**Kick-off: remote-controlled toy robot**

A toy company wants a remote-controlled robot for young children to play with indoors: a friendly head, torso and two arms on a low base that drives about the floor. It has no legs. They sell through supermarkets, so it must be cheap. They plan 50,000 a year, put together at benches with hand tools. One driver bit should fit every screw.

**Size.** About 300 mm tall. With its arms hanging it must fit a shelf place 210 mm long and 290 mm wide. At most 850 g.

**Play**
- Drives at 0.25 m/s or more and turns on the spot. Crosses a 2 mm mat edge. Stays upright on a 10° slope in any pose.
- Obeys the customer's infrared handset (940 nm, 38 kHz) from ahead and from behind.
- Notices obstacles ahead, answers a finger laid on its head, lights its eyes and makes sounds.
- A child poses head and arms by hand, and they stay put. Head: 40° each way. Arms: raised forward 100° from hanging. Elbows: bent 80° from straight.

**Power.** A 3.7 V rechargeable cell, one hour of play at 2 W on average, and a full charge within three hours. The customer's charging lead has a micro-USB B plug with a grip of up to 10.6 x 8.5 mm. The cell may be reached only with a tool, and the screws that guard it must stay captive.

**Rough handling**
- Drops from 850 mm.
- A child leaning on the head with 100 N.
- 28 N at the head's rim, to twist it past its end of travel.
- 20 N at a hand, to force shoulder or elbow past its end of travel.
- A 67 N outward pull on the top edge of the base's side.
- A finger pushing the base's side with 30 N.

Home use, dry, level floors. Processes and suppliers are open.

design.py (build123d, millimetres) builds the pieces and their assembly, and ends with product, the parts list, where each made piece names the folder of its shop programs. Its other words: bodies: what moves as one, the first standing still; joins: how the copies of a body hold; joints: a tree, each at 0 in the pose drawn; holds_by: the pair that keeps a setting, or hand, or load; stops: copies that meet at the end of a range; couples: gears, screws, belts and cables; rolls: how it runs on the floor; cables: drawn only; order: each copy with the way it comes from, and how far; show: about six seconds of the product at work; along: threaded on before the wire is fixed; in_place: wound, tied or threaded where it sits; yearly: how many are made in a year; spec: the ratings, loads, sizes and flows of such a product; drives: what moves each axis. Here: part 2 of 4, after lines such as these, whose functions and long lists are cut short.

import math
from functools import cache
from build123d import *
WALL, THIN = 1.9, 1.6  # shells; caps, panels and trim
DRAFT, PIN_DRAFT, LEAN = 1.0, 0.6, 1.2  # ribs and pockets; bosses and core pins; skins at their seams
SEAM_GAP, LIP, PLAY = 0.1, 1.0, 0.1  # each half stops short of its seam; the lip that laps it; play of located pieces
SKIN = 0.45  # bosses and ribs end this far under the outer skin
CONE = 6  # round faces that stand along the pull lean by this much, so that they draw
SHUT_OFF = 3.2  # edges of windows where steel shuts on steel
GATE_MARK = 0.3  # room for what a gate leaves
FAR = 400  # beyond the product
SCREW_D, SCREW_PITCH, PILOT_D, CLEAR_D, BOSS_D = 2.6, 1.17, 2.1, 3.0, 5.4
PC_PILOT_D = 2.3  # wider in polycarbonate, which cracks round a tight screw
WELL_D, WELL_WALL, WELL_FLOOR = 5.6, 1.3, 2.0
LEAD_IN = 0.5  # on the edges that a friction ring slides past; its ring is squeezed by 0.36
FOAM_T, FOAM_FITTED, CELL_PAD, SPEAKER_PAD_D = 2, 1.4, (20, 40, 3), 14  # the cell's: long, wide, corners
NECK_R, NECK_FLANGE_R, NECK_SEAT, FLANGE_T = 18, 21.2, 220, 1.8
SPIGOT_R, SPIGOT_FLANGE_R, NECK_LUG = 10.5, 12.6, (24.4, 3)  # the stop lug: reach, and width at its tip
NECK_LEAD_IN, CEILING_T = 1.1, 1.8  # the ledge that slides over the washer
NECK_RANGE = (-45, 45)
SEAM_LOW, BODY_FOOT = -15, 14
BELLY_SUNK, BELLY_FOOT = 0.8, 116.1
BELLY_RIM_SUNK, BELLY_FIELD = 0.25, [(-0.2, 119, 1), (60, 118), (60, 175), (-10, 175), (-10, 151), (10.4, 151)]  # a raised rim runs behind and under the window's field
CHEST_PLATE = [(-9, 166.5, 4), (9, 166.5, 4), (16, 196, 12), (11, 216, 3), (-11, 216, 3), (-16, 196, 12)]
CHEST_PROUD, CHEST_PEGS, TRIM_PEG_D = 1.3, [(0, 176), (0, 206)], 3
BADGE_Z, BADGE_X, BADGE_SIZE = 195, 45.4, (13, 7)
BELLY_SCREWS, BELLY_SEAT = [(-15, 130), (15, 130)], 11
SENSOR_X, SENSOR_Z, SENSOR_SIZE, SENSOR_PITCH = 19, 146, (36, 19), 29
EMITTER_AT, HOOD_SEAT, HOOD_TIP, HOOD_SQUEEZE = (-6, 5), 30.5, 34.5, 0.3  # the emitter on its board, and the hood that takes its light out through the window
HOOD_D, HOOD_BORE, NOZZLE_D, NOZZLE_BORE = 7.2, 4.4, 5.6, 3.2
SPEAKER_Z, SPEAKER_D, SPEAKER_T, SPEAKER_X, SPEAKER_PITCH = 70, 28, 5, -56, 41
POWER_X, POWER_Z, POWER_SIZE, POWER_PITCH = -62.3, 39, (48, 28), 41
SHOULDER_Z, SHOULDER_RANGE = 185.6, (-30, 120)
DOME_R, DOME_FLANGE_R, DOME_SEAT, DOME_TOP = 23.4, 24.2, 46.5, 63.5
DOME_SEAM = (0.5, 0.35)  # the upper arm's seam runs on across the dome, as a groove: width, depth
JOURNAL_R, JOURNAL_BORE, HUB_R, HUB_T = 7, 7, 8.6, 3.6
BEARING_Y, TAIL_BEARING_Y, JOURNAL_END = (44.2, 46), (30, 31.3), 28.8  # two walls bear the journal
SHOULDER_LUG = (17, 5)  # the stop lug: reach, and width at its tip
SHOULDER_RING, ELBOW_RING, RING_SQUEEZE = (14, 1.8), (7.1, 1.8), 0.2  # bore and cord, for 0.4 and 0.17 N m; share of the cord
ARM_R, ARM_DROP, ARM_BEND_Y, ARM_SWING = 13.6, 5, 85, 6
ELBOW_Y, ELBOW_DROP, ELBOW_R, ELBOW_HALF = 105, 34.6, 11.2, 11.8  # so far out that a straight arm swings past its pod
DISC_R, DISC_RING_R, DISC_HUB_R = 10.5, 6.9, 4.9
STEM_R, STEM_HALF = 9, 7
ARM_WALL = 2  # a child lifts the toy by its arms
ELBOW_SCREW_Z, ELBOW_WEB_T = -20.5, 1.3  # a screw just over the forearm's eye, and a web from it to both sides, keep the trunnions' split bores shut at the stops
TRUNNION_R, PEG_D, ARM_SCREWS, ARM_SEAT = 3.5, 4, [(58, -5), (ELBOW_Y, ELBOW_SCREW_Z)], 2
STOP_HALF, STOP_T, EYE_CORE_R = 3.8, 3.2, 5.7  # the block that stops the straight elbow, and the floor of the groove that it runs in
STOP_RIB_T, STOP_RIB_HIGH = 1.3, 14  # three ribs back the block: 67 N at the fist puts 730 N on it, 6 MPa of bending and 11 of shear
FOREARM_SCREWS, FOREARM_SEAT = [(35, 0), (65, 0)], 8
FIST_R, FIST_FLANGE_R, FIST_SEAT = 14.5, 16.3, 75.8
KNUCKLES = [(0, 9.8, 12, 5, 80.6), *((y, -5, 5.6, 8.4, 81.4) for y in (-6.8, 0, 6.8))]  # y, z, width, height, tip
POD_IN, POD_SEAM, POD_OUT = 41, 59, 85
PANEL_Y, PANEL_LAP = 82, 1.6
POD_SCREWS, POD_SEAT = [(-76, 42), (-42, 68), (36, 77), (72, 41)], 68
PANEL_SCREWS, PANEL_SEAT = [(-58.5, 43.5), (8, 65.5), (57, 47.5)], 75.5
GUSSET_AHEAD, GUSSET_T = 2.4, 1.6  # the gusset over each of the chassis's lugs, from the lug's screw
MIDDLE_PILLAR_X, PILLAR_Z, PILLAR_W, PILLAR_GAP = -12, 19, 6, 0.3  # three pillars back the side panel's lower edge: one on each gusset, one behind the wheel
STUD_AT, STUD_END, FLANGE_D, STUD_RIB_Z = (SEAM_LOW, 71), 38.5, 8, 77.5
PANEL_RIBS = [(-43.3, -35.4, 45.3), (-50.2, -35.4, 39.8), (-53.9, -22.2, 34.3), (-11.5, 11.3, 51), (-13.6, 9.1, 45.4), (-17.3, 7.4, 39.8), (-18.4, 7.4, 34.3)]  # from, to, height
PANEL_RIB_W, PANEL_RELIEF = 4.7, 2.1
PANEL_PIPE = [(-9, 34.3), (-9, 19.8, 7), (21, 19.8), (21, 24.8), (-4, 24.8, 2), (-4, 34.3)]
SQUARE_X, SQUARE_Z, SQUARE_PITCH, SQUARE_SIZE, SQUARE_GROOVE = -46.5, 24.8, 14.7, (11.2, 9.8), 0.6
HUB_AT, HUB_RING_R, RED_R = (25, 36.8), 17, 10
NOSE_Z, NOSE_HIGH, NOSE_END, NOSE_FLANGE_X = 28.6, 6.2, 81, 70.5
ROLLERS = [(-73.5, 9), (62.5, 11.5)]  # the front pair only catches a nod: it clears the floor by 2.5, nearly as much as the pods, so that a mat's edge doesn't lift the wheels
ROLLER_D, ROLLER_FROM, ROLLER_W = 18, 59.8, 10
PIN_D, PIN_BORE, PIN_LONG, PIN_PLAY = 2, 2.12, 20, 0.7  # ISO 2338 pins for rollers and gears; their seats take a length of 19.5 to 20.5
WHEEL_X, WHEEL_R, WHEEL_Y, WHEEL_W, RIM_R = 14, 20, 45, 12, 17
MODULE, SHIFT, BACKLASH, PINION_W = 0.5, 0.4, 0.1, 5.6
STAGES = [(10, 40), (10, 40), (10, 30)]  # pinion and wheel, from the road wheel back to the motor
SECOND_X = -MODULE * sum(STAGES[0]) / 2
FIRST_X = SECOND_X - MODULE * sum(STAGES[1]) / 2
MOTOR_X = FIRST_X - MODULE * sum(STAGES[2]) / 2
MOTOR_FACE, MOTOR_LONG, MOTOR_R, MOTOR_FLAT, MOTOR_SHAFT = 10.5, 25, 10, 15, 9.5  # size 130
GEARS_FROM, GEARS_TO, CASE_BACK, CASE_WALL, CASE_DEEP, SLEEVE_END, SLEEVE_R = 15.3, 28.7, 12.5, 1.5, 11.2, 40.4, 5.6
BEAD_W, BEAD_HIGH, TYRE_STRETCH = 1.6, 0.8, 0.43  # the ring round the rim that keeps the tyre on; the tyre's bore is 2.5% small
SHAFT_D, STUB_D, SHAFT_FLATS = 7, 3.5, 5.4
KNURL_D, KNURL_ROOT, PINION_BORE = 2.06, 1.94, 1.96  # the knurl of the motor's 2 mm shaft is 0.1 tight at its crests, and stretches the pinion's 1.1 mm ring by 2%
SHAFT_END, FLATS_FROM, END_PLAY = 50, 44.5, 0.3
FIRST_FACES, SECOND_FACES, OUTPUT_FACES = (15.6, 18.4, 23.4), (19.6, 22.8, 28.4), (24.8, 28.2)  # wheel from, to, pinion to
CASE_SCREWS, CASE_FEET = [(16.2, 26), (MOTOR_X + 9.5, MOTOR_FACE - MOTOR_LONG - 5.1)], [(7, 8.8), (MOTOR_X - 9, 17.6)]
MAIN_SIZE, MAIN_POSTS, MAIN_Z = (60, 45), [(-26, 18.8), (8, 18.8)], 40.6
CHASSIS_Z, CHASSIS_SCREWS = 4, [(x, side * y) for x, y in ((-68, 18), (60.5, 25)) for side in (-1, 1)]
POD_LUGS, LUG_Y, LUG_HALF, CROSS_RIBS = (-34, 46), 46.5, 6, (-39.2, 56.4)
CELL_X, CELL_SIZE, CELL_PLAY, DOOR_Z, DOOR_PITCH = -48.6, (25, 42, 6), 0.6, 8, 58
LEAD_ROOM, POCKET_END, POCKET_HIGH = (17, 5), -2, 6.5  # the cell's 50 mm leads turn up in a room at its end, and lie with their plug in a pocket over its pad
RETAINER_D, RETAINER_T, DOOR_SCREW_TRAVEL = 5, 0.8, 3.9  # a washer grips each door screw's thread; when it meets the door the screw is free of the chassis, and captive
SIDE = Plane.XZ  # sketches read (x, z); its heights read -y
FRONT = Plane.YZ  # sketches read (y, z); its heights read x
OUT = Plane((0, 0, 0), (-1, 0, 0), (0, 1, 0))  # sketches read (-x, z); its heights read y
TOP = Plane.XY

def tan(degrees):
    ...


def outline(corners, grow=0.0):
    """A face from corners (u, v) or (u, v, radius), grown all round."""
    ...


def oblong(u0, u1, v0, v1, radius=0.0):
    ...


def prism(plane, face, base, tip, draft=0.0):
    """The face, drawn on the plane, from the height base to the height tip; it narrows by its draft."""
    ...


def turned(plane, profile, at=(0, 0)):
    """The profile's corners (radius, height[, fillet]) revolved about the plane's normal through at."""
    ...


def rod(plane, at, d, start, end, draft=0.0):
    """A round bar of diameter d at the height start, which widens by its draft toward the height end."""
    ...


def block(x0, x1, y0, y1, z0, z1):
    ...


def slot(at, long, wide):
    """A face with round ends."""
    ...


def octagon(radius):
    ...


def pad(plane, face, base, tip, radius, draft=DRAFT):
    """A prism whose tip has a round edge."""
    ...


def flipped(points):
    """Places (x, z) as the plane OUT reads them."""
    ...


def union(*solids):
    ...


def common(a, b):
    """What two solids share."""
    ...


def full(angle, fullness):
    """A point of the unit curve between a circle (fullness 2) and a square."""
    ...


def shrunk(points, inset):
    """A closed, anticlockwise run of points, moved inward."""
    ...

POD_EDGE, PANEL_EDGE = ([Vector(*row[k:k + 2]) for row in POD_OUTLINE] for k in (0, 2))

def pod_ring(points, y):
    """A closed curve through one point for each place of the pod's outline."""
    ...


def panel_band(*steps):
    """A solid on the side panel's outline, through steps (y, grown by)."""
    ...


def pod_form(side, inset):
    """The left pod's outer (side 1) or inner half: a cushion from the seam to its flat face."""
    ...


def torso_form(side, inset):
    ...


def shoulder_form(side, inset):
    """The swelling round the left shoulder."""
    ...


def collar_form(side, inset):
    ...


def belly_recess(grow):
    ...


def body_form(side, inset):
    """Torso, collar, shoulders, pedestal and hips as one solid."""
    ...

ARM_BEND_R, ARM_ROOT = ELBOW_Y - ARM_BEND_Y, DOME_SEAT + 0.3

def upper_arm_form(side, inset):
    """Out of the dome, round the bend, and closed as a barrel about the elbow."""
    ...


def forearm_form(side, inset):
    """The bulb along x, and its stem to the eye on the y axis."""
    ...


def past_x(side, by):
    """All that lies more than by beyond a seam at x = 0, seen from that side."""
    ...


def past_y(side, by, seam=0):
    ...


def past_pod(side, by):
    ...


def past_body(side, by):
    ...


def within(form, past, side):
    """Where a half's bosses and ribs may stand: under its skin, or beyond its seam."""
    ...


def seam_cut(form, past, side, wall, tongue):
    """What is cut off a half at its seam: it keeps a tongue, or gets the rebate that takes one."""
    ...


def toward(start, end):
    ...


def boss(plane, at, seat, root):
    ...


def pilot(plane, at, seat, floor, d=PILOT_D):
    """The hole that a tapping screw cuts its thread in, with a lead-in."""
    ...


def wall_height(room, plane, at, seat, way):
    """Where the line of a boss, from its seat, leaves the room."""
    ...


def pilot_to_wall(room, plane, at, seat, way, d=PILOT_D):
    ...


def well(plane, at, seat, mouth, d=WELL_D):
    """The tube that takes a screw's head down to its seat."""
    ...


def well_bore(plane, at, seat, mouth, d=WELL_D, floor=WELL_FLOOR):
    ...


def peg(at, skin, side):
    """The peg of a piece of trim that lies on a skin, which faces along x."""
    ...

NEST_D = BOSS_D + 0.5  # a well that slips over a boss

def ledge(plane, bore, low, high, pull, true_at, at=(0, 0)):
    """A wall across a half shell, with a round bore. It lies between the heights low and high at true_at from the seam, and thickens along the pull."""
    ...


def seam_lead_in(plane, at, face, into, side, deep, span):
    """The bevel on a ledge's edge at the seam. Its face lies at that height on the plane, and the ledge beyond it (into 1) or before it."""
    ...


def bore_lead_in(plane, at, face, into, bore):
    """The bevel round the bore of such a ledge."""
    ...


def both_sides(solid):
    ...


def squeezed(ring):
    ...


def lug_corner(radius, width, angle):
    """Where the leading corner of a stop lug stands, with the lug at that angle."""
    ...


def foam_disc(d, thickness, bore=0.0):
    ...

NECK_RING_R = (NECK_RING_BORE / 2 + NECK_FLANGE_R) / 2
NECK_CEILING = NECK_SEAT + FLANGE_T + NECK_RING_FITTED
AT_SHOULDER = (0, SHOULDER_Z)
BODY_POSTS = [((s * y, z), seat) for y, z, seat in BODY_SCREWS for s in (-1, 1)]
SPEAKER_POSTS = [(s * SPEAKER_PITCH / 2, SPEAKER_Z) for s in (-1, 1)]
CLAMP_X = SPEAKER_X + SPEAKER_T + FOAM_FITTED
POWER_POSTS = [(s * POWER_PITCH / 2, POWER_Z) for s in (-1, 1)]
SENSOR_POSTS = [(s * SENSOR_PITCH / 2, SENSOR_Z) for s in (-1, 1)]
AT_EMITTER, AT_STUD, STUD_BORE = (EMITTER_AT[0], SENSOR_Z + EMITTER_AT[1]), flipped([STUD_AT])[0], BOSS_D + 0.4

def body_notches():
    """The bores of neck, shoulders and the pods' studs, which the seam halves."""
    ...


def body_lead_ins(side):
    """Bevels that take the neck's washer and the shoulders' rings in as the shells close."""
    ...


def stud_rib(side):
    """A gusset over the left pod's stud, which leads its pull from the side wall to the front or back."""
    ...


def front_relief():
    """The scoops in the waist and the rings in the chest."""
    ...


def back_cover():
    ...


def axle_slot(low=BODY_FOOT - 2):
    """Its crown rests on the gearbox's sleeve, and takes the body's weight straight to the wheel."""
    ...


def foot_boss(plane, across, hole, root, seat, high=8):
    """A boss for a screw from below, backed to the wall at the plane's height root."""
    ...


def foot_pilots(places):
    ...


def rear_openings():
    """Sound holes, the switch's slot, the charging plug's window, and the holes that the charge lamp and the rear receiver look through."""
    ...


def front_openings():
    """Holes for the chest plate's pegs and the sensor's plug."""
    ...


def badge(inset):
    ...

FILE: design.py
def body_half(side):
    clip, room = within(body_form, past_body, side), body_form(side, WALL)
    collar, shoulder = collar_form(side, SKIN), shoulder_form(side, SKIN)
    with BuildPart() as half:
        add(body_form(side, 0))
        add(badge(0) if side > 0 else back_cover())
        add(room, mode=Mode.SUBTRACT)
        # The neck's flange and friction ring run between two ledges; two more bear each shoulder's journal
        ceiling, rise = NECK_CEILING + (NECK_RING_R - NECK_R - 0.15) * tan(CONE), 12 * tan(CONE)
        add(common(ledge(TOP, NECK_R - 1, NECK_SEAT - WALL, NECK_SEAT, (side, 0, 0), NECK_FLANGE_R), body_form(side, SKIN)))
        bore, bevel = NECK_R + 0.15, [(NECK_R + 0.15, ceiling + NECK_LEAD_IN - 0.1), (NECK_R + 0.15 + NECK_LEAD_IN, ceiling - NECK_LEAD_IN * tan(CONE))]
        add(common(turned(TOP, [*bevel, (NECK_R + 12, ceiling - rise), (NECK_R + 12, ceiling + CEILING_T + rise), (bore, ceiling + CEILING_T)]), collar))
        add(both_sides(common(ledge(OUT, JOURNAL_R + 0.12, *BEARING_Y, (side, 0, 0), HUB_R, AT_SHOULDER), shoulder)))
        tail_wall = ledge(OUT, JOURNAL_R + 0.12, *TAIL_BEARING_Y, (side, 0, 0), HUB_R, AT_SHOULDER).cut(prism(FRONT, oblong(0, 60, 100, SHOULDER_Z - 17), -side * 4, side * 45, DRAFT))
        add(both_sides(common(tail_wall, torso_form(side, SKIN))))
        add(seam_cut(body_form, past_body, side, WALL, side > 0), mode=Mode.SUBTRACT)
        add([*body_notches(), block(-FAR, FAR, -FAR, FAR, -FAR, BODY_FOOT)], mode=Mode.SUBTRACT)
        add(body_lead_ins(side), mode=Mode.SUBTRACT)
        add(both_sides(common(stud_rib(side), body_form(side, WALL / 2))))
        # The shoulders' stops bridge their two walls
        x, z = lug_corner(*SHOULDER_LUG, ARM_SWING - 90 + SHOULDER_RANGE[side > 0])
        z0, x0 = SHOULDER_Z + z - 0.25, x - 4 if side > 0 else x
        add(both_sides(common(prism(FRONT, oblong(TAIL_BEARING_Y[0] + 0.3, BEARING_Y[0] + 1, z0, z0 + 3.2), side * 38, x0, PIN_DRAFT), body_form(side, SKIN))))
        feet = [at for at in CHASSIS_SCREWS if at[0] * side > 0]
        add([common(foot_boss(FRONT, y, x, x + side * 12, BODY_FOOT), clip) for x, y in feet])
        add(foot_pilots(feet), mode=Mode.SUBTRACT)
        if side > 0:
            y = lug_corner(*NECK_LUG, NECK_RANGE[1])[1]
            add(both_sides(common(prism(FRONT, oblong(y - 0.13, y + 2, NECK_SEAT - 0.8, NECK_CEILING + 0.8), 28, 12.2, PIN_DRAFT), collar)))
            add([common(boss(FRONT, at, seat, seat + 32), clip) for at, seat in BODY_POSTS])
            add([pilot_to_wall(room, FRONT, at, seat, 1) for at, seat in BODY_POSTS], mode=Mode.SUBTRACT)
            add([well(FRONT, at, BELLY_SEAT, -2.2) for at in BELLY_SCREWS])
            add([badge(THIN), *(well_bore(FRONT, at, BELLY_SEAT, -4) for at in BELLY_SCREWS)], mode=Mode.SUBTRACT)
            add([*front_openings(), *front_relief(), axle_slot()], mode=Mode.SUBTRACT)
        else:
            posts = [(at, CLAMP_X) for at in SPEAKER_POSTS] + [(at, POWER_X) for at in POWER_POSTS]
            r = SPEAKER_D / 2
            seat_ring = turned(FRONT, [(r - 1.6, -72), (r + 1.7, -72), (r + 1.4, SPEAKER_X + 2), (r + 0.2, SPEAKER_X + 2), (r + 0.15, SPEAKER_X), (r - 1, SPEAKER_X)], (0, SPEAKER_Z))
            add([common(solid, clip) for solid in (seat_ring, *(boss(FRONT, at, seat, -80) for at, seat in posts), *(well(FRONT, at, seat, -65) for at, seat in BODY_POSTS))])
            add([pilot(FRONT, at, seat, wall_height(room, FRONT, at, seat, -1) - 0.3) for at, seat in posts], mode=Mode.SUBTRACT)
            add([*rear_openings(), *(well_bore(FRONT, at, seat, -65) for at, seat in BODY_POSTS)], mode=Mode.SUBTRACT)
    return half.part


def make_body_front():
    return body_half(1)


def make_body_rear():
    return body_half(-1)


def make_chest_plate():
    """A shield on the chest; the body's badge shows through it."""
    with BuildPart() as plate:
        add(common(torso_form(1, -CHEST_PROUD), prism(FRONT, outline(CHEST_PLATE), 20, 50, DRAFT)))
        add(torso_form(1, -0.04), mode=Mode.SUBTRACT)
        for at in CHEST_PEGS:
            skin = wall_height(torso_form(1, 0), FRONT, at, 20, 1)
            add(common(peg(at, skin, 1), torso_form(1, -0.7)))
        add(prism(FRONT, slot((0, BADGE_Z), BADGE_SIZE[0] + 0.2, BADGE_SIZE[1] + 0.2), 38, 48), mode=Mode.SUBTRACT)
    return plate.part


def belly_room(play=2 * PLAY):
    """The recess that the window fills, above the pedestal's top."""
    foot = lambda x: (x, BELLY_FOOT + play + GATE_MARK - (x - SEAM_LOW) * tan(0.8))
    return belly_recess(-play).cut(prism(SIDE, outline([(-20, 90), (70, 90), foot(70), foot(-20)]), -70, 70))


def make_belly_window():
    """Black, but clear to infrared for the receiver; it carries the sensor board, and has a hole with a seat for the emitter's hood."""
    room, clip = torso_form(1, BELLY_SUNK + THIN), torso_form(1, BELLY_SUNK + SKIN)
    posts = [(at, BELLY_SEAT) for at in BELLY_SCREWS] + [(at, SENSOR_X) for at in SENSOR_POSTS]
    with BuildPart() as window:
        add(common(torso_form(1, BELLY_RIM_SUNK), belly_room()))
        add(prism(SIDE, outline(BELLY_FIELD), -50, 50).cut(torso_form(1, BELLY_SUNK)), mode=Mode.SUBTRACT)
        add(room, mode=Mode.SUBTRACT)
        add([common(boss(FRONT, at, seat, 40), clip) for at, seat in posts])
        add(common(rod(FRONT, AT_EMITTER, HOOD_D + 1, HOOD_SEAT, 40, DRAFT), clip))
        add([pilot_to_wall(room, FRONT, at, seat, 1, PC_PILOT_D) for at, seat in posts], mode=Mode.SUBTRACT)
        add(rod(FRONT, AT_EMITTER, NOZZLE_D + PLAY, HOOD_TIP + 2, HOOD_SEAT - 1, PIN_DRAFT), mode=Mode.SUBTRACT)
    return window.part


def make_emitter_hood():
    """Soft and opaque. It seals on the board round the emitter and runs right through the window, so that only light from outside reaches the receiver"""
    shoulder, tip = HOOD_SEAT - SENSOR_X + HOOD_SQUEEZE, HOOD_TIP - SENSOR_X + HOOD_SQUEEZE
    foot, bore, nozzle, mouth = HOOD_D / 2, HOOD_BORE / 2, NOZZLE_D / 2, NOZZLE_BORE / 2
    with BuildPart() as hood:
        add(turned(TOP, [(bore + 0.3, 0), (foot + 0.15, 0), (foot, shoulder), (nozzle, shoulder), (nozzle - 0.05, tip - 0.4), (nozzle - 0.4, tip),
                         (mouth, tip), (mouth + 0.1, shoulder - 1.5), (bore - 0.1, shoulder - 3), (bore, 0.3)]))
    return hood.part


def make_speaker_clamp():
    """A strap that presses a foam pad on the speaker's magnet"""
    with BuildPart() as clamp:
        add(prism(TOP, slot((0, 0), SPEAKER_PITCH + 9, 9), 0, WELL_FLOOR, DRAFT))
        add(prism(TOP, oblong(-SPEAKER_PITCH / 2 + 5, SPEAKER_PITCH / 2 - 5, -0.7, 0.7), 1, WELL_FLOOR + 2.5, DRAFT))
        with Locations(TOP.offset(WELL_FLOOR)), GridLocations(SPEAKER_PITCH, 0, 2, 1):
            Hole(CLEAR_D / 2)
    return clamp.part


def make_speaker_pad():
    return foam_disc(SPEAKER_PAD_D, FOAM_T)


# ---------------------------------------------------------------- Arms

HUB_FACE = BEARING_Y[0] + 0.05 - squeezed(SHOULDER_RING)
CHEEK = STEM_HALF + squeezed(ELBOW_RING)
AT_ELBOW = (0, -ELBOW_DROP)


def dome_hole():
    """The arm's way through the dome, with a keyway below."""
    bottom, high = -ARM_DROP - ARM_R, DOME_TOP - DOME_SEAT + 2
    return rod(TOP, (0, -ARM_DROP), 2 * (ARM_R + 0.1), 3, high, PIN_DRAFT).fuse(prism(TOP, oblong(-1.4, 1.4, bottom - 1.4, bottom + 2), high, 3, PIN_DRAFT))


def dome_form(inset):
    rim, r, high = 4.5, DOME_R - inset, DOME_TOP - DOME_SEAT - inset
    with BuildPart() as dome:
        with BuildSketch(Plane.XZ):
            with BuildLine():
                Spline(*(((r - 0.1) * u, rim + (high - rim) * v) for u, v in (full(angle, 2) for angle in range(0, 91, 15))), tangents=((-tan(DRAFT), 1), (-1, 0)))
                Polyline((0, high), (0, 0), (r, 0), (r - 0.1, rim))
            make_face()
        revolve(axis=Axis.Z)
    return dome.part


def make_shoulder_dome():
    """Its flange runs in the body; the arm leaves it below the axis, and takes it along by a key."""
    with BuildPart() as dome:
        add(dome_form(0))
        add(dome_form(THIN), mode=Mode.SUBTRACT)
        add(turned(TOP, [(DOME_R - 0.8, 0), (DOME_FLANGE_R, 0), (DOME_FLANGE_R - 0.2, 1.2), (DOME_R - 0.8, 1.2)]))
        add(block(-DOME_SEAM[0] / 2, DOME_SEAM[0] / 2, -30, 30, 3, 30).cut(dome_form(DOME_SEAM[1])), mode=Mode.SUBTRACT)
        add(dome_hole(), mode=Mode.SUBTRACT)
    return dome.part


def elbow_notches(side):
    """The trunnions' bore and the stem's slot, whose front end stops the bent elbow."""
    z, half, bent = -ELBOW_DROP, STEM_HALF + 1.1, STEM_R + (ELBOW_R + 3) * tan(SHUT_OFF)
    way = lambda top, depth: prism(FRONT, oblong(ELBOW_Y - half, ELBOW_Y + half, z - 15, z + top, 1.5), -side * 3, side * depth, SHUT_OFF)
    bore = rod(OUT, AT_ELBOW, 2 * (TRUNNION_R + 0.12), ELBOW_Y - 16, ELBOW_Y + 16)
    return [bore, way(bent, ELBOW_R + 2) if side > 0 else way(-0.3, STEM_R + 0.3).fuse(way(-2.8, ELBOW_R + 2))]


def elbow_lead_ins(side):
    """Bevels that take the forearm's two rings in between the cheeks."""
    return [bevel for way in (-1, 1) for bevel in (seam_lead_in(OUT, AT_ELBOW, ELBOW_Y + way * CHEEK, way, side, LEAD_IN, STEM_R - 2),
                                                   bore_lead_in(OUT, AT_ELBOW, ELBOW_Y + way * CHEEK, way, TRUNNION_R + 0.12))]


def elbow_stop():
    """The block that stops the straight elbow, and the ribs that lead its load up into the wall."""
    z, tip = -ELBOW_DROP, -EYE_CORE_R - 0.4
    ribs = [oblong(y - STOP_RIB_T / 2, y + STOP_RIB_T / 2, z + 1, z + STOP_RIB_HIGH + 2) for y in (ELBOW_Y + k * (STOP_HALF - STOP_RIB_T / 2 - 0.1) for k in (-1, 0, 1))]
    ramp = prism(SIDE, outline([(-15, z), (tip - 0.1, z), (tip - 0.1, z + STOP_RIB_HIGH / 2), (-ELBOW_R, z + STOP_RIB_HIGH + 1.5), (-15, z + STOP_RIB_HIGH + 1.5)]), 0, -FAR)
    return union(prism(FRONT, oblong(ELBOW_Y - STOP_HALF, ELBOW_Y + STOP_HALF, z, z + STOP_T), -ELBOW_R, tip, PIN_DRAFT), *(common(prism(FRONT, rib, -ELBOW_R - 1, tip, PIN_DRAFT), ramp) for rib in ribs))


def elbow_web(side):
    """A wall across the half, through the boss or well of the elbow's screw."""
    section = oblong(ELBOW_Y - 20, ELBOW_Y + 20, ELBOW_SCREW_Z - ELBOW_WEB_T / 2, ELBOW_SCREW_Z + ELBOW_WEB_T / 2)
    return common(prism(FRONT, section, side * (ELBOW_R + 1), side * (ARM_SEAT + 2 * PLAY), PIN_DRAFT), upper_arm_form(side, ARM_WALL / 2))


def journal():
    """The shoulder's journal, with its tail, its hub behind the outer bearing and its thrust collar before it."""
    hub, thrust, fall = HUB_FACE - HUB_T, BEARING_Y[1] + 0.05, (HUB_R - JOURNAL_R) * tan(CONE)
    return turned(OUT, [(0, JOURNAL_END - JOURNAL_R * tan(CONE)), (JOURNAL_R, JOURNAL_END), (JOURNAL_R, hub - fall), (HUB_R, hub), (HUB_R, HUB_FACE - fall / 2),
                        (JOURNAL_R, HUB_FACE + fall / 2), (JOURNAL_R, thrust), (HUB_R - 0.6, thrust + fall * 0.6), (HUB_R - 0.6, ARM_ROOT + 0.7), (0, ARM_ROOT + 0.7)])


def journal_bore():
    return rod(OUT, (0, 0), JOURNAL_BORE, JOURNAL_END - 4, ARM_ROOT + 4)


def shoulder_lug(side):
    """It hangs from the hub. At the range's ends its front flank lies level, and its rear flank upright."""
    reach, tip = SHOULDER_LUG[0], SHOULDER_LUG[1] / 2
    flank, wide = abs(ARM_SWING + SHOULDER_RANGE[side > 0] - 90 * (side > 0)), HUB_R - 0.8
    corners = [(-2, -reach), (tip, -reach), (wide, (wide - tip) / tan(flank) - reach), (wide - 1.2, -3), (-2, -3)]
    plate = prism(FRONT, oblong(HUB_FACE - HUB_T + 0.1, HUB_FACE - 0.15, -reach - 1, 0), -side * 3, side * 10, PIN_DRAFT)
    return common(plate, prism(SIDE, outline([(side * x, z) for x, z in corners][::side]), -50, 0))


def upper_arm_half(side):
    clip, room = within(upper_arm_form, past_x, side), upper_arm_form(side, ARM_WALL)
    with BuildPart() as half:
        add(upper_arm_form(side, 0))
        add(room, mode=Mode.SUBTRACT)
        add(journal())
        add(block(-1.1, 1.1, ARM_ROOT + 6, ARM_ROOT + 11.5, -ARM_DROP - ARM_R - 1, -ARM_DROP - ARM_R + SKIN))  # the dome's key
        add(shoulder_lug(side))
        for way in (-1, 1):
            cheek = oblong(*sorted((ELBOW_Y + way * (CHEEK - 14 * tan(PIN_DRAFT)), ELBOW_Y + way * 20)), -ELBOW_DROP - 15, -ELBOW_DROP + 7)
            add(common(prism(FRONT, cheek, side * 16, -side * 3, PIN_DRAFT), upper_arm_form(side, SKIN)))
        add(seam_cut(upper_arm_form, past_x, side, ARM_WALL, side > 0), mode=Mode.SUBTRACT)
        add([journal_bore(), *elbow_notches(side)], mode=Mode.SUBTRACT)
        add(elbow_lead_ins(side), mode=Mode.SUBTRACT)
        add(elbow_web(side))
        if side > 0:
            add([common(boss(FRONT, at, ARM_SEAT, 20), clip) for at in ARM_SCREWS])
            add([pilot_to_wall(room, FRONT, at, ARM_SEAT, 1) for at in ARM_SCREWS], mode=Mode.SUBTRACT)
        else:
            add(common(elbow_stop(), upper_arm_form(side, SKIN)))
            add([common(well(FRONT, at, ARM_SEAT, -20), clip) for at in ARM_SCREWS])
            add([well_bore(FRONT, at, ARM_SEAT, -20) for at in ARM_SCREWS], mode=Mode.SUBTRACT)
    return half.part


def right_hand(piece):
    with BuildPart() as mirrored:
        add(piece)
        mirror(about=Plane.XZ, mode=Mode.REPLACE)
    return mirrored.part


@cache
def make_left_upper_arm_front():
    return upper_arm_half(1)


@cache
def make_left_upper_arm_rear():
    return upper_arm_half(-1)


def make_right_upper_arm_front():
    return right_hand(make_left_upper_arm_front())


def make_right_upper_arm_rear():
    return right_hand(make_left_upper_arm_rear())


TRUNNION_END = ELBOW_HALF + 0.3
FIST_KEY = 14  # the eight-sided spigot on the fist's back


def cuff_notches():
    return [rod(FRONT, (0, 0), 2 * (FIST_R + 0.15), FIST_SEAT + 0.6, 90), prism(FRONT, octagon(FIST_KEY + 0.15), FIST_SEAT - 4, FIST_SEAT + 1)]


def stop_groove(side):
    """The groove round the back of the eye; its end meets the upper arm's block when the arm is straight."""
    return prism(OUT, oblong(-0.08, STEM_R + 3, -STEM_R - 3, STEM_R + 3), -side * 2, side * (STOP_HALF + 0.5), PIN_DRAFT)


def forearm_half(side):
    """Side 1 is the outer half. Each serves both arms: the forearm is the same above and below its axis."""
    clip, room, posts = within(forearm_form, past_y, side), forearm_form(side, WALL), flipped(FOREARM_SCREWS)
    with BuildPart() as half:
        add(forearm_form(side, 0))
        add(room, mode=Mode.SUBTRACT)
        add(common(ledge(FRONT, FIST_KEY - 2, FIST_SEAT - 1.5, FIST_SEAT, (0, side, 0), FIST_FLANGE_R), forearm_form(side, SKIN)))
        add(prism(OUT, oblong(-THIN, 0.5, 0.8 - STEM_R, STEM_R - 0.8), side * (STEM_HALF - WALL + 0.2), side * 0.3, DRAFT))
        add(seam_cut(forearm_form, past_y, side, WALL, side > 0), mode=Mode.SUBTRACT)
        add([*cuff_notches(), stop_groove(side)], mode=Mode.SUBTRACT)
        # The two halves meet on the eye's core, under the friction rings
        add(rod(OUT, (0, 0), 2 * EYE_CORE_R, 0, side * (STEM_HALF - WALL + 0.4), DRAFT))
        add(rod(OUT, (0, 0), 2 * (EYE_CORE_R - THIN), side * (STEM_HALF - WALL - 0.2), -side, DRAFT), mode=Mode.SUBTRACT)
        add(turned(OUT, [(r, side * h) for r, h in ((PEG_D / 2, STEM_HALF - 0.5), (TRUNNION_R, STEM_HALF - 0.5), (TRUNNION_R - 0.06, TRUNNION_END - 0.3),
                                                    (TRUNNION_R - 0.35, TRUNNION_END), (PEG_D / 2 + 0.06, TRUNNION_END))]))
        if side > 0:
            add([common(boss(OUT, at, FOREARM_SEAT, 30), clip) for at in posts])
            add([pilot_to_wall(room, OUT, at, FOREARM_SEAT, 1) for at in posts], mode=Mode.SUBTRACT)
        else:
            add([common(well(OUT, at, FOREARM_SEAT, -30), clip) for at in posts])
            add([well_bore(OUT, at, FOREARM_SEAT, -30) for at in posts], mode=Mode.SUBTRACT)
    return half.part


def make_forearm_outer():
    return forearm_half(1)


def make_forearm_inner():
    return forearm_half(-1)


def make_fist():
    """A thumb and three fingers that peep out of the cuff."""
    face = 2.6
    with BuildPart() as fist:
        add(turned(TOP, [(0, 0), (FIST_FLANGE_R, 0), (FIST_FLANGE_R - 0.2, 1.4), (FIST_R, 1.4), (FIST_R - 0.1, face, 0.6), (0, face)]))
        add(prism(TOP, octagon(FIST_KEY), 0, -1.8, DRAFT))
        add([pad(TOP, Pos(y, z) * oblong(-w / 2, w / 2, -h / 2, h / 2, 2), 1, tip - FIST_SEAT, 1.5) for y, z, w, h, tip in KNUCKLES])
        add(prism(TOP, octagon(FIST_KEY - 1.5), -2, 1, DRAFT), mode=Mode.SUBTRACT)
        add([prism(TOP, Pos(y, z) * oblong(1.5 - w / 2, w / 2 - 1.5, 1.5 - h / 2, h / 2 - 1.5, 0.8), -2, tip - FIST_SEAT - THIN, DRAFT) for y, z, w, h, tip in KNUCKLES], mode=Mode.SUBTRACT)
    return fist.part


def make_elbow_disc():
    pin = PEG_D / 2 - 0.02
    with BuildPart() as disc:
        add(turned(TOP, [(0, 4.8), (DISC_HUB_R - 0.5, 4.4, 1.2), (DISC_HUB_R, 3.4), (DISC_RING_R - 0.2, 3.4, 0.5), (DISC_RING_R, 2.5), (DISC_R - 0.1, 2.3, 0.9), (DISC_R, 0),
                         (DISC_R - 1.4, 0), (DISC_R - 1.5, 1), (TRUNNION_R - 0.2, 1.4), (TRUNNION_R - 0.3, 0), (pin + 0.05, 0), (pin, -4), (pin - 0.3, -4.4),
                         (0.95, -4.4), (0.85, 3), (0, 3)]))
    return disc.part


# ---------------------------------------------------------------- Pods

ROLLER_TO = ROLLER_FROM + ROLLER_W
PIN_FROM = ROLLER_FROM + (ROLLER_W - PIN_LONG) / 2


def nose_slot(grow, start=POD_SEAM - 3):
    """The slot round the nose, open to the seam."""
    high, fall = NOSE_HIGH / 2 + grow, (NOSE_END - POD_SEAM) * tan(DRAFT)
    corners = [(start, NOSE_Z - high - fall), (NOSE_END + grow, NOSE_Z - high, high - 0.3), (NOSE_END + grow, NOSE_Z + high, high - 0.3), (start, NOSE_Z + high + fall)]
    return prism(FRONT, outline(corners), 66, 100)


def panel_window():
    return panel_band((PANEL_Y - 1, -0.4), (POD_OUT + 1, 1.6))


def roller_notches(start=POD_SEAM - 3):
    return [rod(OUT, at, ROLLER_D + 1.2, ROLLER_TO + END_PLAY, start, SHUT_OFF) for at in flipped(ROLLERS)]


def roller_bearings(root, tip, clip):
    return [common(prism(OUT, outline([(x - 2.4, -2), (x + 2.4, -2), (x + 2.4, z + 2.8, 2), (x - 2.4, z + 2.8, 2)]), root, tip, PIN_DRAFT), clip) for x, z in flipped(ROLLERS)]


def roller_pin_holes(mouth, floor):
    way, r = toward(mouth, floor), PIN_D / 2 + 0.03
    return [turned(OUT, [(0, mouth - way), (r + 0.3, mouth - way), (r + 0.3, mouth), (r, mouth + 0.3 * way), (r, floor), (0, floor)], at) for at in flipped(ROLLERS)]


def wheel_notch():
    """The opening for the wheel, and the arch over its shaft."""
    half = WHEEL_R + 1.5
    corners = [(-half, -5), (half, -5), (half, 11, 2), (6, 11, 2), (6, WHEEL_R + 6, 5), (-6, WHEEL_R + 6, 5), (-6, 11, 2), (-half, 11, 2)]
    return prism(OUT, Pos(-WHEEL_X, 0) * outline(corners), POD_SEAM + 3, POD_IN - 3, SHUT_OFF)


def lug_pockets(low=-5):
    """Where the chassis's lugs come in from below."""
    return [prism(TOP, oblong(x - LUG_HALF - 0.5, x + LUG_HALF + 0.5, POD_IN - 4, POD_SEAM + 4), low, BODY_FOOT, DRAFT) for x in POD_LUGS]


def lug_gusset(x):
    """It stands on the lug's far end, and takes the rollers' load to it."""
    tip = POD_SEAM - 1.6
    plate = prism(OUT, oblong(-x - GUSSET_AHEAD - GUSSET_T / 2, -x - GUSSET_AHEAD + GUSSET_T / 2, BODY_FOOT - 1, 45), POD_IN + 1, tip, PIN_DRAFT)
    return common(plate, prism(FRONT, outline([(POD_IN, 0), (tip + 1, 0), (tip + 1, BODY_FOOT + 4), (POD_IN, 40)]), x - 5, x + 5))


def panel_pillar(x):
    """A cross of two ribs that reaches through the pod, and takes a push on the side panel's keys or disc."""
    ribs = [Pos(-x, PILLAR_Z) * oblong(-u / 2, u / 2, -v / 2, v / 2) for u, v in ((PILLAR_W, WALL), (WALL, PILLAR_W))]
    return union(*(prism(OUT, rib, POD_IN + WALL / 2, PANEL_BACK - PILLAR_GAP, PIN_DRAFT) for rib in ribs))


def pod_stud():
    """It reaches through the body's wall, and on into the pod as a screw boss."""
    r, end = BOSS_D / 2, STUD_END + 10
    return turned(OUT, [(0, STUD_END), (r - 0.03, STUD_END), (r + 0.03, POD_IN + 1), (r + 1.4, POD_IN + 1), (r + 1.4, POD_IN + WALL + 0.1), (r + 0.05, POD_IN + WALL + 1.5), (r - 0.05, end), (0, end)], AT_STUD)


@cache
def make_left_pod_outer():
    clip, room = within(pod_form, past_pod, 1), pod_form(1, WALL)
    posts = [(at, POD_SEAT) for at in flipped(POD_SCREWS)] + [(at, PANEL_SEAT) for at in flipped(PANEL_SCREWS)]
    with BuildPart() as pod:
        add(pod_form(1, 0))
        add(room, mode=Mode.SUBTRACT)
        add(seam_cut(pod_form, past_pod, 1, WALL, False), mode=Mode.SUBTRACT)
        add(panel_band((PANEL_Y, PANEL_LAP + 0.2), (POD_OUT - 1, PANEL_LAP + 0.5)))
        add([panel_window(), nose_slot(PLAY), *roller_notches()], mode=Mode.SUBTRACT)
        add([common(boss(OUT, at, seat, POD_OUT + 2), clip) for at, seat in posts])
        add(roller_bearings(POD_OUT, ROLLER_TO + END_PLAY, clip))
        add([pilot(OUT, at, seat, wall_height(room, OUT, at, seat, 1) - 0.3) for at, seat in posts], mode=Mode.SUBTRACT)
        add(roller_pin_holes(ROLLER_TO + END_PLAY, PIN_FROM + PIN_LONG + PIN_PLAY / 2), mode=Mode.SUBTRACT)
    return pod.part

@cache
def make_left_pod_inner():
    clip = within(pod_form, past_pod, -1)
    with BuildPart() as pod:
        add(pod_form(-1, 0))
        add(pod_form(-1, WALL), mode=Mode.SUBTRACT)
        add(seam_cut(pod_form, past_pod, -1, WALL, True), mode=Mode.SUBTRACT)
        add([pod_stud(), *(lug_gusset(x) for x in POD_LUGS)])
        add([panel_pillar(x) for x in (MIDDLE_PILLAR_X, *(lug + GUSSET_AHEAD for lug in POD_LUGS))])
        add([wheel_notch(), *lug_pockets(), *roller_notches(POD_SEAM + SEAM_GAP - 0.3)], mode=Mode.SUBTRACT)
        add([common(well(OUT, at, POD_SEAT, POD_IN - 2), clip) for at in flipped(POD_SCREWS)])
        add([common(foot_boss(OUT, -x, LUG_Y, POD_IN - 1, BODY_FOOT), clip) for x in POD_LUGS])
        add(roller_bearings(POD_IN, ROLLER_FROM - END_PLAY, pod_form(-1, WALL - 0.3)))
        add([pilot(OUT, AT_STUD, STUD_END, STUD_END + 8.7), *(well_bore(OUT, at, POD_SEAT, POD_IN - 2) for at in flipped(POD_SCREWS))], mode=Mode.SUBTRACT)
        add([*foot_pilots([(x, LUG_Y) for x in POD_LUGS]), *roller_pin_holes(ROLLER_FROM - END_PLAY, PIN_FROM - PIN_PLAY / 2)], mode=Mode.SUBTRACT)
    return pod.part


def make_right_pod_outer():
    return right_hand(make_left_pod_outer())


def make_right_pod_inner():
    return right_hand(make_left_pod_inner())


@cache
def make_left_nose_insert():
    """It fills the slot; its flange lies inside the pod."""
    with BuildPart() as insert:
        add(common(pod_form(1, 0.3), nose_slot(0)))
        add(common(pod_form(1, WALL + 0.05), prism(OUT, oblong(-100, -NOSE_FLANGE_X, NOSE_Z - NOSE_HIGH / 2 - 2.2, NOSE_Z + NOSE_HIGH / 2 + 2.2, 1.5), POD_SEAM, POD_OUT, DRAFT)))
        add([pod_form(1, WALL + 1.3), past_pod(1, -LIP - 3 * PLAY)], mode=Mode.SUBTRACT)
    return insert.part


def make_right_nose_insert():
    return right_hand(make_left_nose_insert())


PANEL_BACK = PANEL_Y - THIN
RED_SEAT = PANEL_Y + 0.6


@cache
def make_left_side_panel():
    """Ribs, a pipe, three keys in grooves and a ring in relief, all but the pipe hollow from behind; three cups slip over the pod's bosses."""
    top, cup_foot, hub = PANEL_Y + PANEL_RELIEF, PANEL_SEAT - 1.6, flipped([HUB_AT])[0]
    ribs = [((-(x0 + x1) / 2, z), x1 - x0) for x0, x1, z in PANEL_RIBS]
    keys = [Pos(-SQUARE_X - k * SQUARE_PITCH, SQUARE_Z) for k in range(3)]
    w, h = (size / 2 for size in SQUARE_SIZE)
    with BuildPart() as panel:
        add(Solid.extrude(Face(pod_ring(shrunk(PANEL_EDGE, -PANEL_LAP), PANEL_BACK)), (0, THIN, 0)))
        add([rod(OUT, (Vector(*at) + (Vector(0, HUB_AT[1]) - Vector(*at)).normalized() * 2.2), 14, PANEL_Y, PANEL_BACK, DRAFT) for at in flipped(PANEL_SCREWS)])
        add([rod(OUT, at, NEST_D + 2 * WELL_WALL, cup_foot, PANEL_BACK + 0.5, DRAFT) for at in flipped(PANEL_SCREWS)])
        add(pad(OUT, outline(flipped(PANEL_PIPE)[::-1]), PANEL_Y - 1, PANEL_Y + 1.3, 1.2))
        add([pad(OUT, slot(at, long, PANEL_RIB_W), PANEL_Y - 1, top, 1.9) for at, long in ribs])
        moat = oblong(-w - SQUARE_GROOVE, w + SQUARE_GROOVE, -h - SQUARE_GROOVE, h + SQUARE_GROOVE, 2 + SQUARE_GROOVE)
        add([prism(OUT, key * moat, PANEL_Y + 0.1, PANEL_Y - SQUARE_GROOVE, DRAFT) for key in keys], mode=Mode.SUBTRACT)
        add([pad(OUT, key * oblong(-w, w, -h, h, 2), PANEL_Y - 1, top, 0.8) for key in keys])
        add(turned(OUT, [(0, PANEL_Y - 1), (HUB_RING_R + 0.2, PANEL_Y - 1), (HUB_RING_R - 0.6, PANEL_Y + 3, 2), (RED_R + 3, PANEL_Y + 3, 1), (RED_R, PANEL_Y + 2), (0, PANEL_Y + 2)], hub))
        add([prism(OUT, slot(at, long - 3, PANEL_RIB_W - 3), PANEL_BACK - 0.5, top - THIN, DRAFT) for at, long in ribs], mode=Mode.SUBTRACT)
        add([prism(OUT, key * oblong(THIN - w, w - THIN, THIN - h, h - THIN, 0.8), PANEL_BACK - 0.5, top - THIN, DRAFT) for key in keys], mode=Mode.SUBTRACT)
        add(turned(OUT, [(0, PANEL_BACK - 1), (HUB_RING_R - THIN, PANEL_BACK - 1), (HUB_RING_R - 2.2, RED_SEAT, 0.8), (RED_R + PLAY, RED_SEAT), (RED_R + PLAY, POD_OUT + 2), (0, POD_OUT + 2)], hub), mode=Mode.SUBTRACT)
        add([well_bore(OUT, at, cup_foot, POD_OUT, NEST_D, PANEL_SEAT - cup_foot) for at in flipped(PANEL_SCREWS)], mode=Mode.SUBTRACT)
    return panel.part


def make_right_side_panel():
    return right_hand(make_left_side_panel())


def make_red_disc():
    with BuildPart() as disc:
        add(turned(TOP, [(RED_R - THIN, -1.4), (RED_R + 2, -1.4), (RED_R + 1.9, 0), (RED_R, 0), (RED_R - 0.1, 3, 1), (RED_R / 2, 3.8, 20), (0, 3.8),
                         (0, 3.8 - THIN), (RED_R / 2, 3.8 - THIN, 18), (RED_R - THIN - 0.1, 1.6)]))
    return disc.part


def pin_bore(start, end):
    """A running bore for a steel pin: narrowest in its middle, where the two core pins meet."""
    r, flare = PIN_BORE / 2, (end - start) / 2 * tan(PIN_DRAFT)
    return turned(TOP, [(0, start), (r + flare, start), (r, (start + end) / 2), (r + flare, end), (0, end)])


def make_roller():
    r, rim = ROLLER_D / 2, 1.6
    with BuildPart() as roller:
        add(turned(TOP, [(0, 0), (2.5, 0), (2.65, ROLLER_W - rim - 0.4), (r - rim - 0.15, ROLLER_W - rim - 0.4), (r - rim, 0.4), (r, 0.4),
                         (r - 0.1, ROLLER_W - 0.4, 1.5), (2.6, ROLLER_W - 0.4), (2.5, ROLLER_W), (0, ROLLER_W)]))
        add(pin_bore(0, ROLLER_W), mode=Mode.SUBTRACT)
    return roller.part


# ---------------------------------------------------------------- Drives and chassis

def teeth(count, pinion):
    """An involute outline of 20 degrees. A pinion is shifted out and has a tooth on x; its wheel is shifted in and has a gap there."""
    shift, angle = SHIFT if pinion else -SHIFT, math.radians(20)
    pitch = MODULE * count / 2
    base, root, tip = pitch * math.cos(angle), pitch + MODULE * (shift - 1.25), pitch + MODULE * (shift + (0.85 if pinion else 1))
    involute = lambda a: math.tan(a) - a
    half = lambda r: (MODULE * (math.pi / 2 + 2 * shift * math.tan(angle)) - BACKLASH / 2) / (2 * pitch) + involute(angle) - involute(math.acos(min(base / r, 1)))
    start = max(base, root)
    radii = (start, start + 0.4 * (tip - start), tip)
    with BuildSketch() as wheel:
        with BuildLine():
            for k in range(count):
                at = lambda r, way, k=k: Vector(r, 0).rotate(Axis.Z, math.degrees((k + 0.5 * (not pinion)) * 2 * math.pi / count + way * half(r)))
                for way in (-1, 1):
                    ThreePointArc(*(at(r, way) for r in radii))
                    if root < start:
                        Line(at(root, way), at(start, way))
                Line(at(tip, -1), at(tip, 1))
                Line(at(root, 1), at(root, -1, k + 1))
        make_face()
    return wheel.face()


def compound_gear(wheel, pinion, faces):
    """A wheel and its pinion on one hub, as long as the case is wide. It is drawn along z, which lies on the gearbox's y."""
    with BuildPart() as gear:
        add(prism(TOP, teeth(wheel, False), faces[0], faces[1]))
        add(prism(TOP, teeth(pinion, True), faces[1], faces[2]))
        if faces[0] > GEARS_FROM + END_PLAY + 0.1:
            add(rod(TOP, (0, 0), 7, GEARS_FROM + END_PLAY, faces[0], DRAFT))
        if faces[2] < GEARS_TO - END_PLAY - 0.1:
            add(rod(TOP, (0, 0), 3.9, GEARS_TO - END_PLAY, faces[2], DRAFT))
        add(pin_bore(GEARS_FROM, GEARS_TO), mode=Mode.SUBTRACT)
    return gear.part


def make_first_gear():
    return compound_gear(STAGES[2][1], STAGES[1][0], FIRST_FACES)


def make_second_gear():
    return compound_gear(STAGES[1][1], STAGES[0][0], SECOND_FACES)


def make_motor_pinion():
    """Its bore is blind: it is pressed home on the shaft's end, and is gated in the middle of its floor, so that its ring has no weld line."""
    floor = MOTOR_FACE + MOTOR_SHAFT - FIRST_FACES[0]
    with BuildPart() as pinion:
        add(prism(TOP, teeth(STAGES[2][0], True), 0, PINION_W))
        add(turned(TOP, [(0, 0), (1.2, 0), (PINION_BORE / 2, 0.3), (PINION_BORE / 2, floor), (0, floor)]), mode=Mode.SUBTRACT)
    return pinion.part


def flats(d, across):
    with BuildSketch() as section:
        Circle(d / 2)
        Rectangle(across, 2 * d, mode=Mode.INTERSECT)
    return section.face()


STUB_END = GEARS_FROM - 1.8


def make_output_gear():
    """Moulded with its shaft, whose two flats drive the wheel."""
    with BuildPart() as gear:
        add(prism(TOP, teeth(STAGES[0][1], False), *OUTPUT_FACES))
        add(rod(TOP, (0, 0), STUB_D - 0.1, STUB_END + END_PLAY / 2, OUTPUT_FACES[0], PIN_DRAFT))
        add(rod(TOP, (0, 0), SHAFT_D + 2, GEARS_TO - END_PLAY / 2, OUTPUT_FACES[1]))
        add(rod(TOP, (0, 0), SHAFT_D - 0.3, FLATS_FROM, OUTPUT_FACES[1], PIN_DRAFT))
        add(prism(TOP, flats(SHAFT_D - 0.5, SHAFT_FLATS), FLATS_FROM, SHAFT_END, PIN_DRAFT))
        add(pilot(TOP, (0, 0), SHAFT_END, OUTPUT_FACES[1] + 0.4), mode=Mode.SUBTRACT)
    return gear.part


def rim_line(less=0.0):
    """(radius, height) across the rim's seat, with the bead in its middle."""
    half = [(RIM_R - 0.03, 0.6), (RIM_R + 0.03, (WHEEL_W - BEAD_W) / 2 - BEAD_HIGH), (RIM_R + BEAD_HIGH, (WHEEL_W - BEAD_W) / 2)]
    return [(r - less, h) for r, h in half + [(r, WHEEL_W - h) for r, h in half[::-1]]]


def make_wheel():
    web, rim = SHAFT_END - WHEEL_Y, RIM_R - THIN
    with BuildPart() as wheel:
        add(turned(TOP, [(0, 0), (5, 0), (5.1, web), (rim - 0.1, web), (rim, 0), (RIM_R - 0.5, 0), *rim_line(),
                         (RIM_R - 0.5, WHEEL_W), (rim + 0.1, WHEEL_W), (rim - 0.1, web + WELL_FLOOR), (0, web + WELL_FLOOR)]))
        add(prism(TOP, flats(SHAFT_D - 0.38, SHAFT_FLATS + 0.12), FLATS_FROM - WHEEL_Y, web, PIN_DRAFT), mode=Mode.SUBTRACT)
        add(rod(TOP, (0, 0), CLEAR_D, 0, WHEEL_W), mode=Mode.SUBTRACT)
    return wheel.part


def make_tyre():
    """Stretched on to the rim, until its groove takes the bead."""
    bore, groove = RIM_R - TYRE_STRETCH, rim_line(TYRE_STRETCH)[1:-1]
    with BuildPart() as tyre:
        add(turned(TOP, [(bore + 0.1, 0), (WHEEL_R, 0), (WHEEL_R - 0.12, WHEEL_W, 1.5), (bore - 0.06, WHEEL_W), *groove[::-1]]))
    return tyre.part


GEAR_ROOM = (MOTOR_X - 4, CASE_DEEP, GEARS_FROM - GATE_MARK, GEARS_TO)
MOTOR_ROOM = (MOTOR_X - MOTOR_R - 0.3, MOTOR_X + MOTOR_R + 0.3, MOTOR_FACE - MOTOR_LONG - 0.3, MOTOR_FACE + 0.2)
MOTOR_DEEP = MOTOR_FLAT / 2 + 0.05
LEAD_WINDOW = (MOTOR_X, MOTOR_ROOM[2] + 3.6)
GEAR_PIN_FROM = (GEAR_ROOM[2] + GEAR_ROOM[3] - PIN_LONG) / 2
PIN_SEAT = (GEAR_PIN_FROM - PIN_PLAY / 2, GEAR_PIN_FROM + PIN_LONG + PIN_PLAY / 2)  # 3.5 deep in each wall; the shortest pin keeps 2.3


def case_bores():
    """Half bores for the motor's two bosses, the gears' pins and the output shaft, whose stub has a greasing hole behind it."""
    return [rod(OUT, (-MOTOR_X, 0), 6.1, MOTOR_FACE - 1, GEARS_FROM + 1), rod(OUT, (-MOTOR_X, 0), 10.1, MOTOR_ROOM[2] - 4, MOTOR_ROOM[2] + 1),
            *(rod(OUT, (-x, 0), PIN_D + 0.04, *PIN_SEAT) for x in (FIRST_X, SECOND_X)),
            rod(OUT, (0, 0), STUB_D - 1, CASE_BACK - 0.5, GEARS_FROM), rod(OUT, (0, 0), STUB_D + 0.15, STUB_END, GEARS_FROM + 1), rod(OUT, (0, 0), SHAFT_D - 0.05, FLATS_FROM, GEARS_TO - 1, PIN_DRAFT)]


def case_body(way, inset=0.0):
    """The outside of the case (way -1) or of its lid."""
    x0, x1, y0, y1 = GEAR_ROOM
    m0, m1, n0, _ = MOTOR_ROOM
    wall = CASE_WALL - inset
    return union(pad(TOP, oblong(x0 - wall, x1 + wall, CASE_BACK + inset, y1 + wall + 1.2, 2), 0, way * (CASE_DEEP + wall), 1),
                 pad(TOP, oblong(m0 - wall, m1 + wall, n0 - wall, y0 - 0.5 - inset, 2), 0, way * (MOTOR_DEEP + wall), 1))


def pin_bosses(way):
    """They close the ends of the pins' seats."""
    start, end = PIN_SEAT[0] - 1.2, PIN_SEAT[1] + 1.2
    return [common(turned(OUT, [(0, start - 0.2), (2.5, start), (2.5, end), (0, end + 0.2)], (-x, 0)), block(x - 5, x + 5, 0, 50, 0, way * 5)) for x in (FIRST_X, SECOND_X)]


def nose_reliefs(way):
    """They thin the wall between the motor and its pinion."""
    return [prism(TOP, oblong(*room, 0.5), 0, way * (MOTOR_DEEP - 1), DRAFT) for room in (
        (MOTOR_ROOM[0] + 0.6, GEAR_ROOM[0] - CASE_WALL, MOTOR_FACE - 1, CASE_BACK + 0.4), (GEAR_ROOM[0] + 1, FIRST_X - 3, CASE_BACK, GEARS_FROM + 1))]


def case_half(way):
    with BuildPart() as half:
        add([case_body(way), *pin_bosses(way)])
        add(common(turned(OUT, [(0, GEARS_TO + 1), (SLEEVE_R, GEARS_TO + 1), (SLEEVE_R, SLEEVE_END - 0.6), (0, SLEEVE_END)]), block(-20, 20, 0, 50, 0, way * 20)))
        add([rod(TOP, at, NEST_D + 2 * WELL_WALL, way * (3 if way > 0 else WELL_FLOOR), 0, DRAFT) for at in CASE_SCREWS])
        if way > 0:
            add([boss(TOP, at, MAIN_Z - WHEEL_R, CASE_DEEP + 0.5) for at in MAIN_POSTS])
            add([pilot(TOP, at, MAIN_Z - WHEEL_R, CASE_DEEP + CASE_WALL) for at in MAIN_POSTS], mode=Mode.SUBTRACT)
            add([well_bore(TOP, at, 3, -1, BOSS_D + 0.15, 1.8) for at in CASE_SCREWS], mode=Mode.SUBTRACT)
            add(prism(TOP, slot(LEAD_WINDOW, 14, 4.5), MOTOR_DEEP + 3, MOTOR_DEEP - 1, DRAFT), mode=Mode.SUBTRACT)
        else:
            add([rod(TOP, at, BOSS_D - 0.2, -7, 0, DRAFT) for at in CASE_SCREWS] + [rod(TOP, at, BOSS_D - 0.1, 1, 0, 3) for at in CASE_SCREWS])
            add([rod(TOP, at, 9.2, -WELL_FLOOR, 0, DRAFT) for at in CASE_FEET])
            add([pilot(TOP, at, 1, -8) for at in CASE_SCREWS] + [rod(TOP, at, CLEAR_D, -3, 1) for at in CASE_FEET], mode=Mode.SUBTRACT)
        add([prism(TOP, oblong(*GEAR_ROOM, 0.8), 0, way * CASE_DEEP, DRAFT), prism(TOP, oblong(*MOTOR_ROOM, 0.5), 0, way * MOTOR_DEEP, DRAFT)], mode=Mode.SUBTRACT)
        add([*nose_reliefs(way), *case_bores()], mode=Mode.SUBTRACT)
    return half.part


def make_gear_case():
    return case_half(-1)


def make_gear_case_lid():
    return case_half(1)


GEARBOXES = [Location((WHEEL_X, 0, WHEEL_R), (0, 0, turn)) for turn in (0, 180)]  # left, right
DOOR_SCREWS = [(CELL_X, side * DOOR_PITCH / 2) for side in (-1, 1)]
BAY_TOP = DOOR_Z + CELL_SIZE[2] + FOAM_FITTED
CELL_TOP = DOOR_Z + CELL_SIZE[2]
CELL_Y, BAY_END = LEAD_ROOM[1] / 2, (CELL_SIZE[1] + LEAD_ROOM[1]) / 2 + CELL_PLAY
POCKET_TOP = CELL_TOP + FOAM_T + POCKET_HIGH
DOOR_SEAT = DOOR_Z + DOOR_SCREW_TRAVEL + RETAINER_T + 0.3  # where the door screws' pilots begin, over the room that their washers travel in


def door_outline(grow):
    x, y, ear = CELL_SIZE[0] / 2 + 2.2, BAY_END + 1.6, DOOR_PITCH / 2 + 3.8
    quarter = [(x, y, 2), (4.5, y, 1.8), (4.5, ear, 3)]
    half = quarter + flipped(quarter)[::-1]
    return Pos(CELL_X, 0) * outline(half + [(-u, -v, r) for u, v, r in half], grow)


def bay_outline(grow, end=BAY_END):
    """The cell's place, and the narrower room for its leads, whose shoulders stop the cell."""
    x, neck, shoulder = CELL_SIZE[0] / 2 + CELL_PLAY, LEAD_ROOM[0] / 2, LEAD_ROOM[1] - BAY_END
    half = [(neck, -BAY_END, 1.5), (neck, shoulder, 1.9), (x, shoulder, 1), (x, end, 1)]
    return Pos(CELL_X, 0) * outline(half + flipped(half)[::-1], grow)


def pocket_outline(grow):
    return bay_outline(grow - 0.3, POCKET_END)


def door_screw_room(at, grow=0.0):
    return rod(TOP, at, WELL_D + 2 * grow, DOOR_SEAT + grow, DOOR_Z - 0.5 + grow, DRAFT)


def chassis_lug(x, side, inset=0.0):
    """A channel, open below, that reaches into a pod."""
    reach = sorted((side * 30, side * (POD_SEAM - 0.4 - inset)))
    return prism(TOP, oblong(x - LUG_HALF + inset, x + LUG_HALF - inset, *reach, 0.6), BODY_FOOT, CHASSIS_Z, DRAFT)


def lug_hollow(x, side):
    reach = sorted((side * (POD_IN - 2.7), side * (POD_SEAM - 2.2)))
    return prism(TOP, oblong(x - LUG_HALF + THIN, x + LUG_HALF - THIN, *reach, 0.8), CHASSIS_Z - 1, BODY_FOOT - WELL_FLOOR, DRAFT)
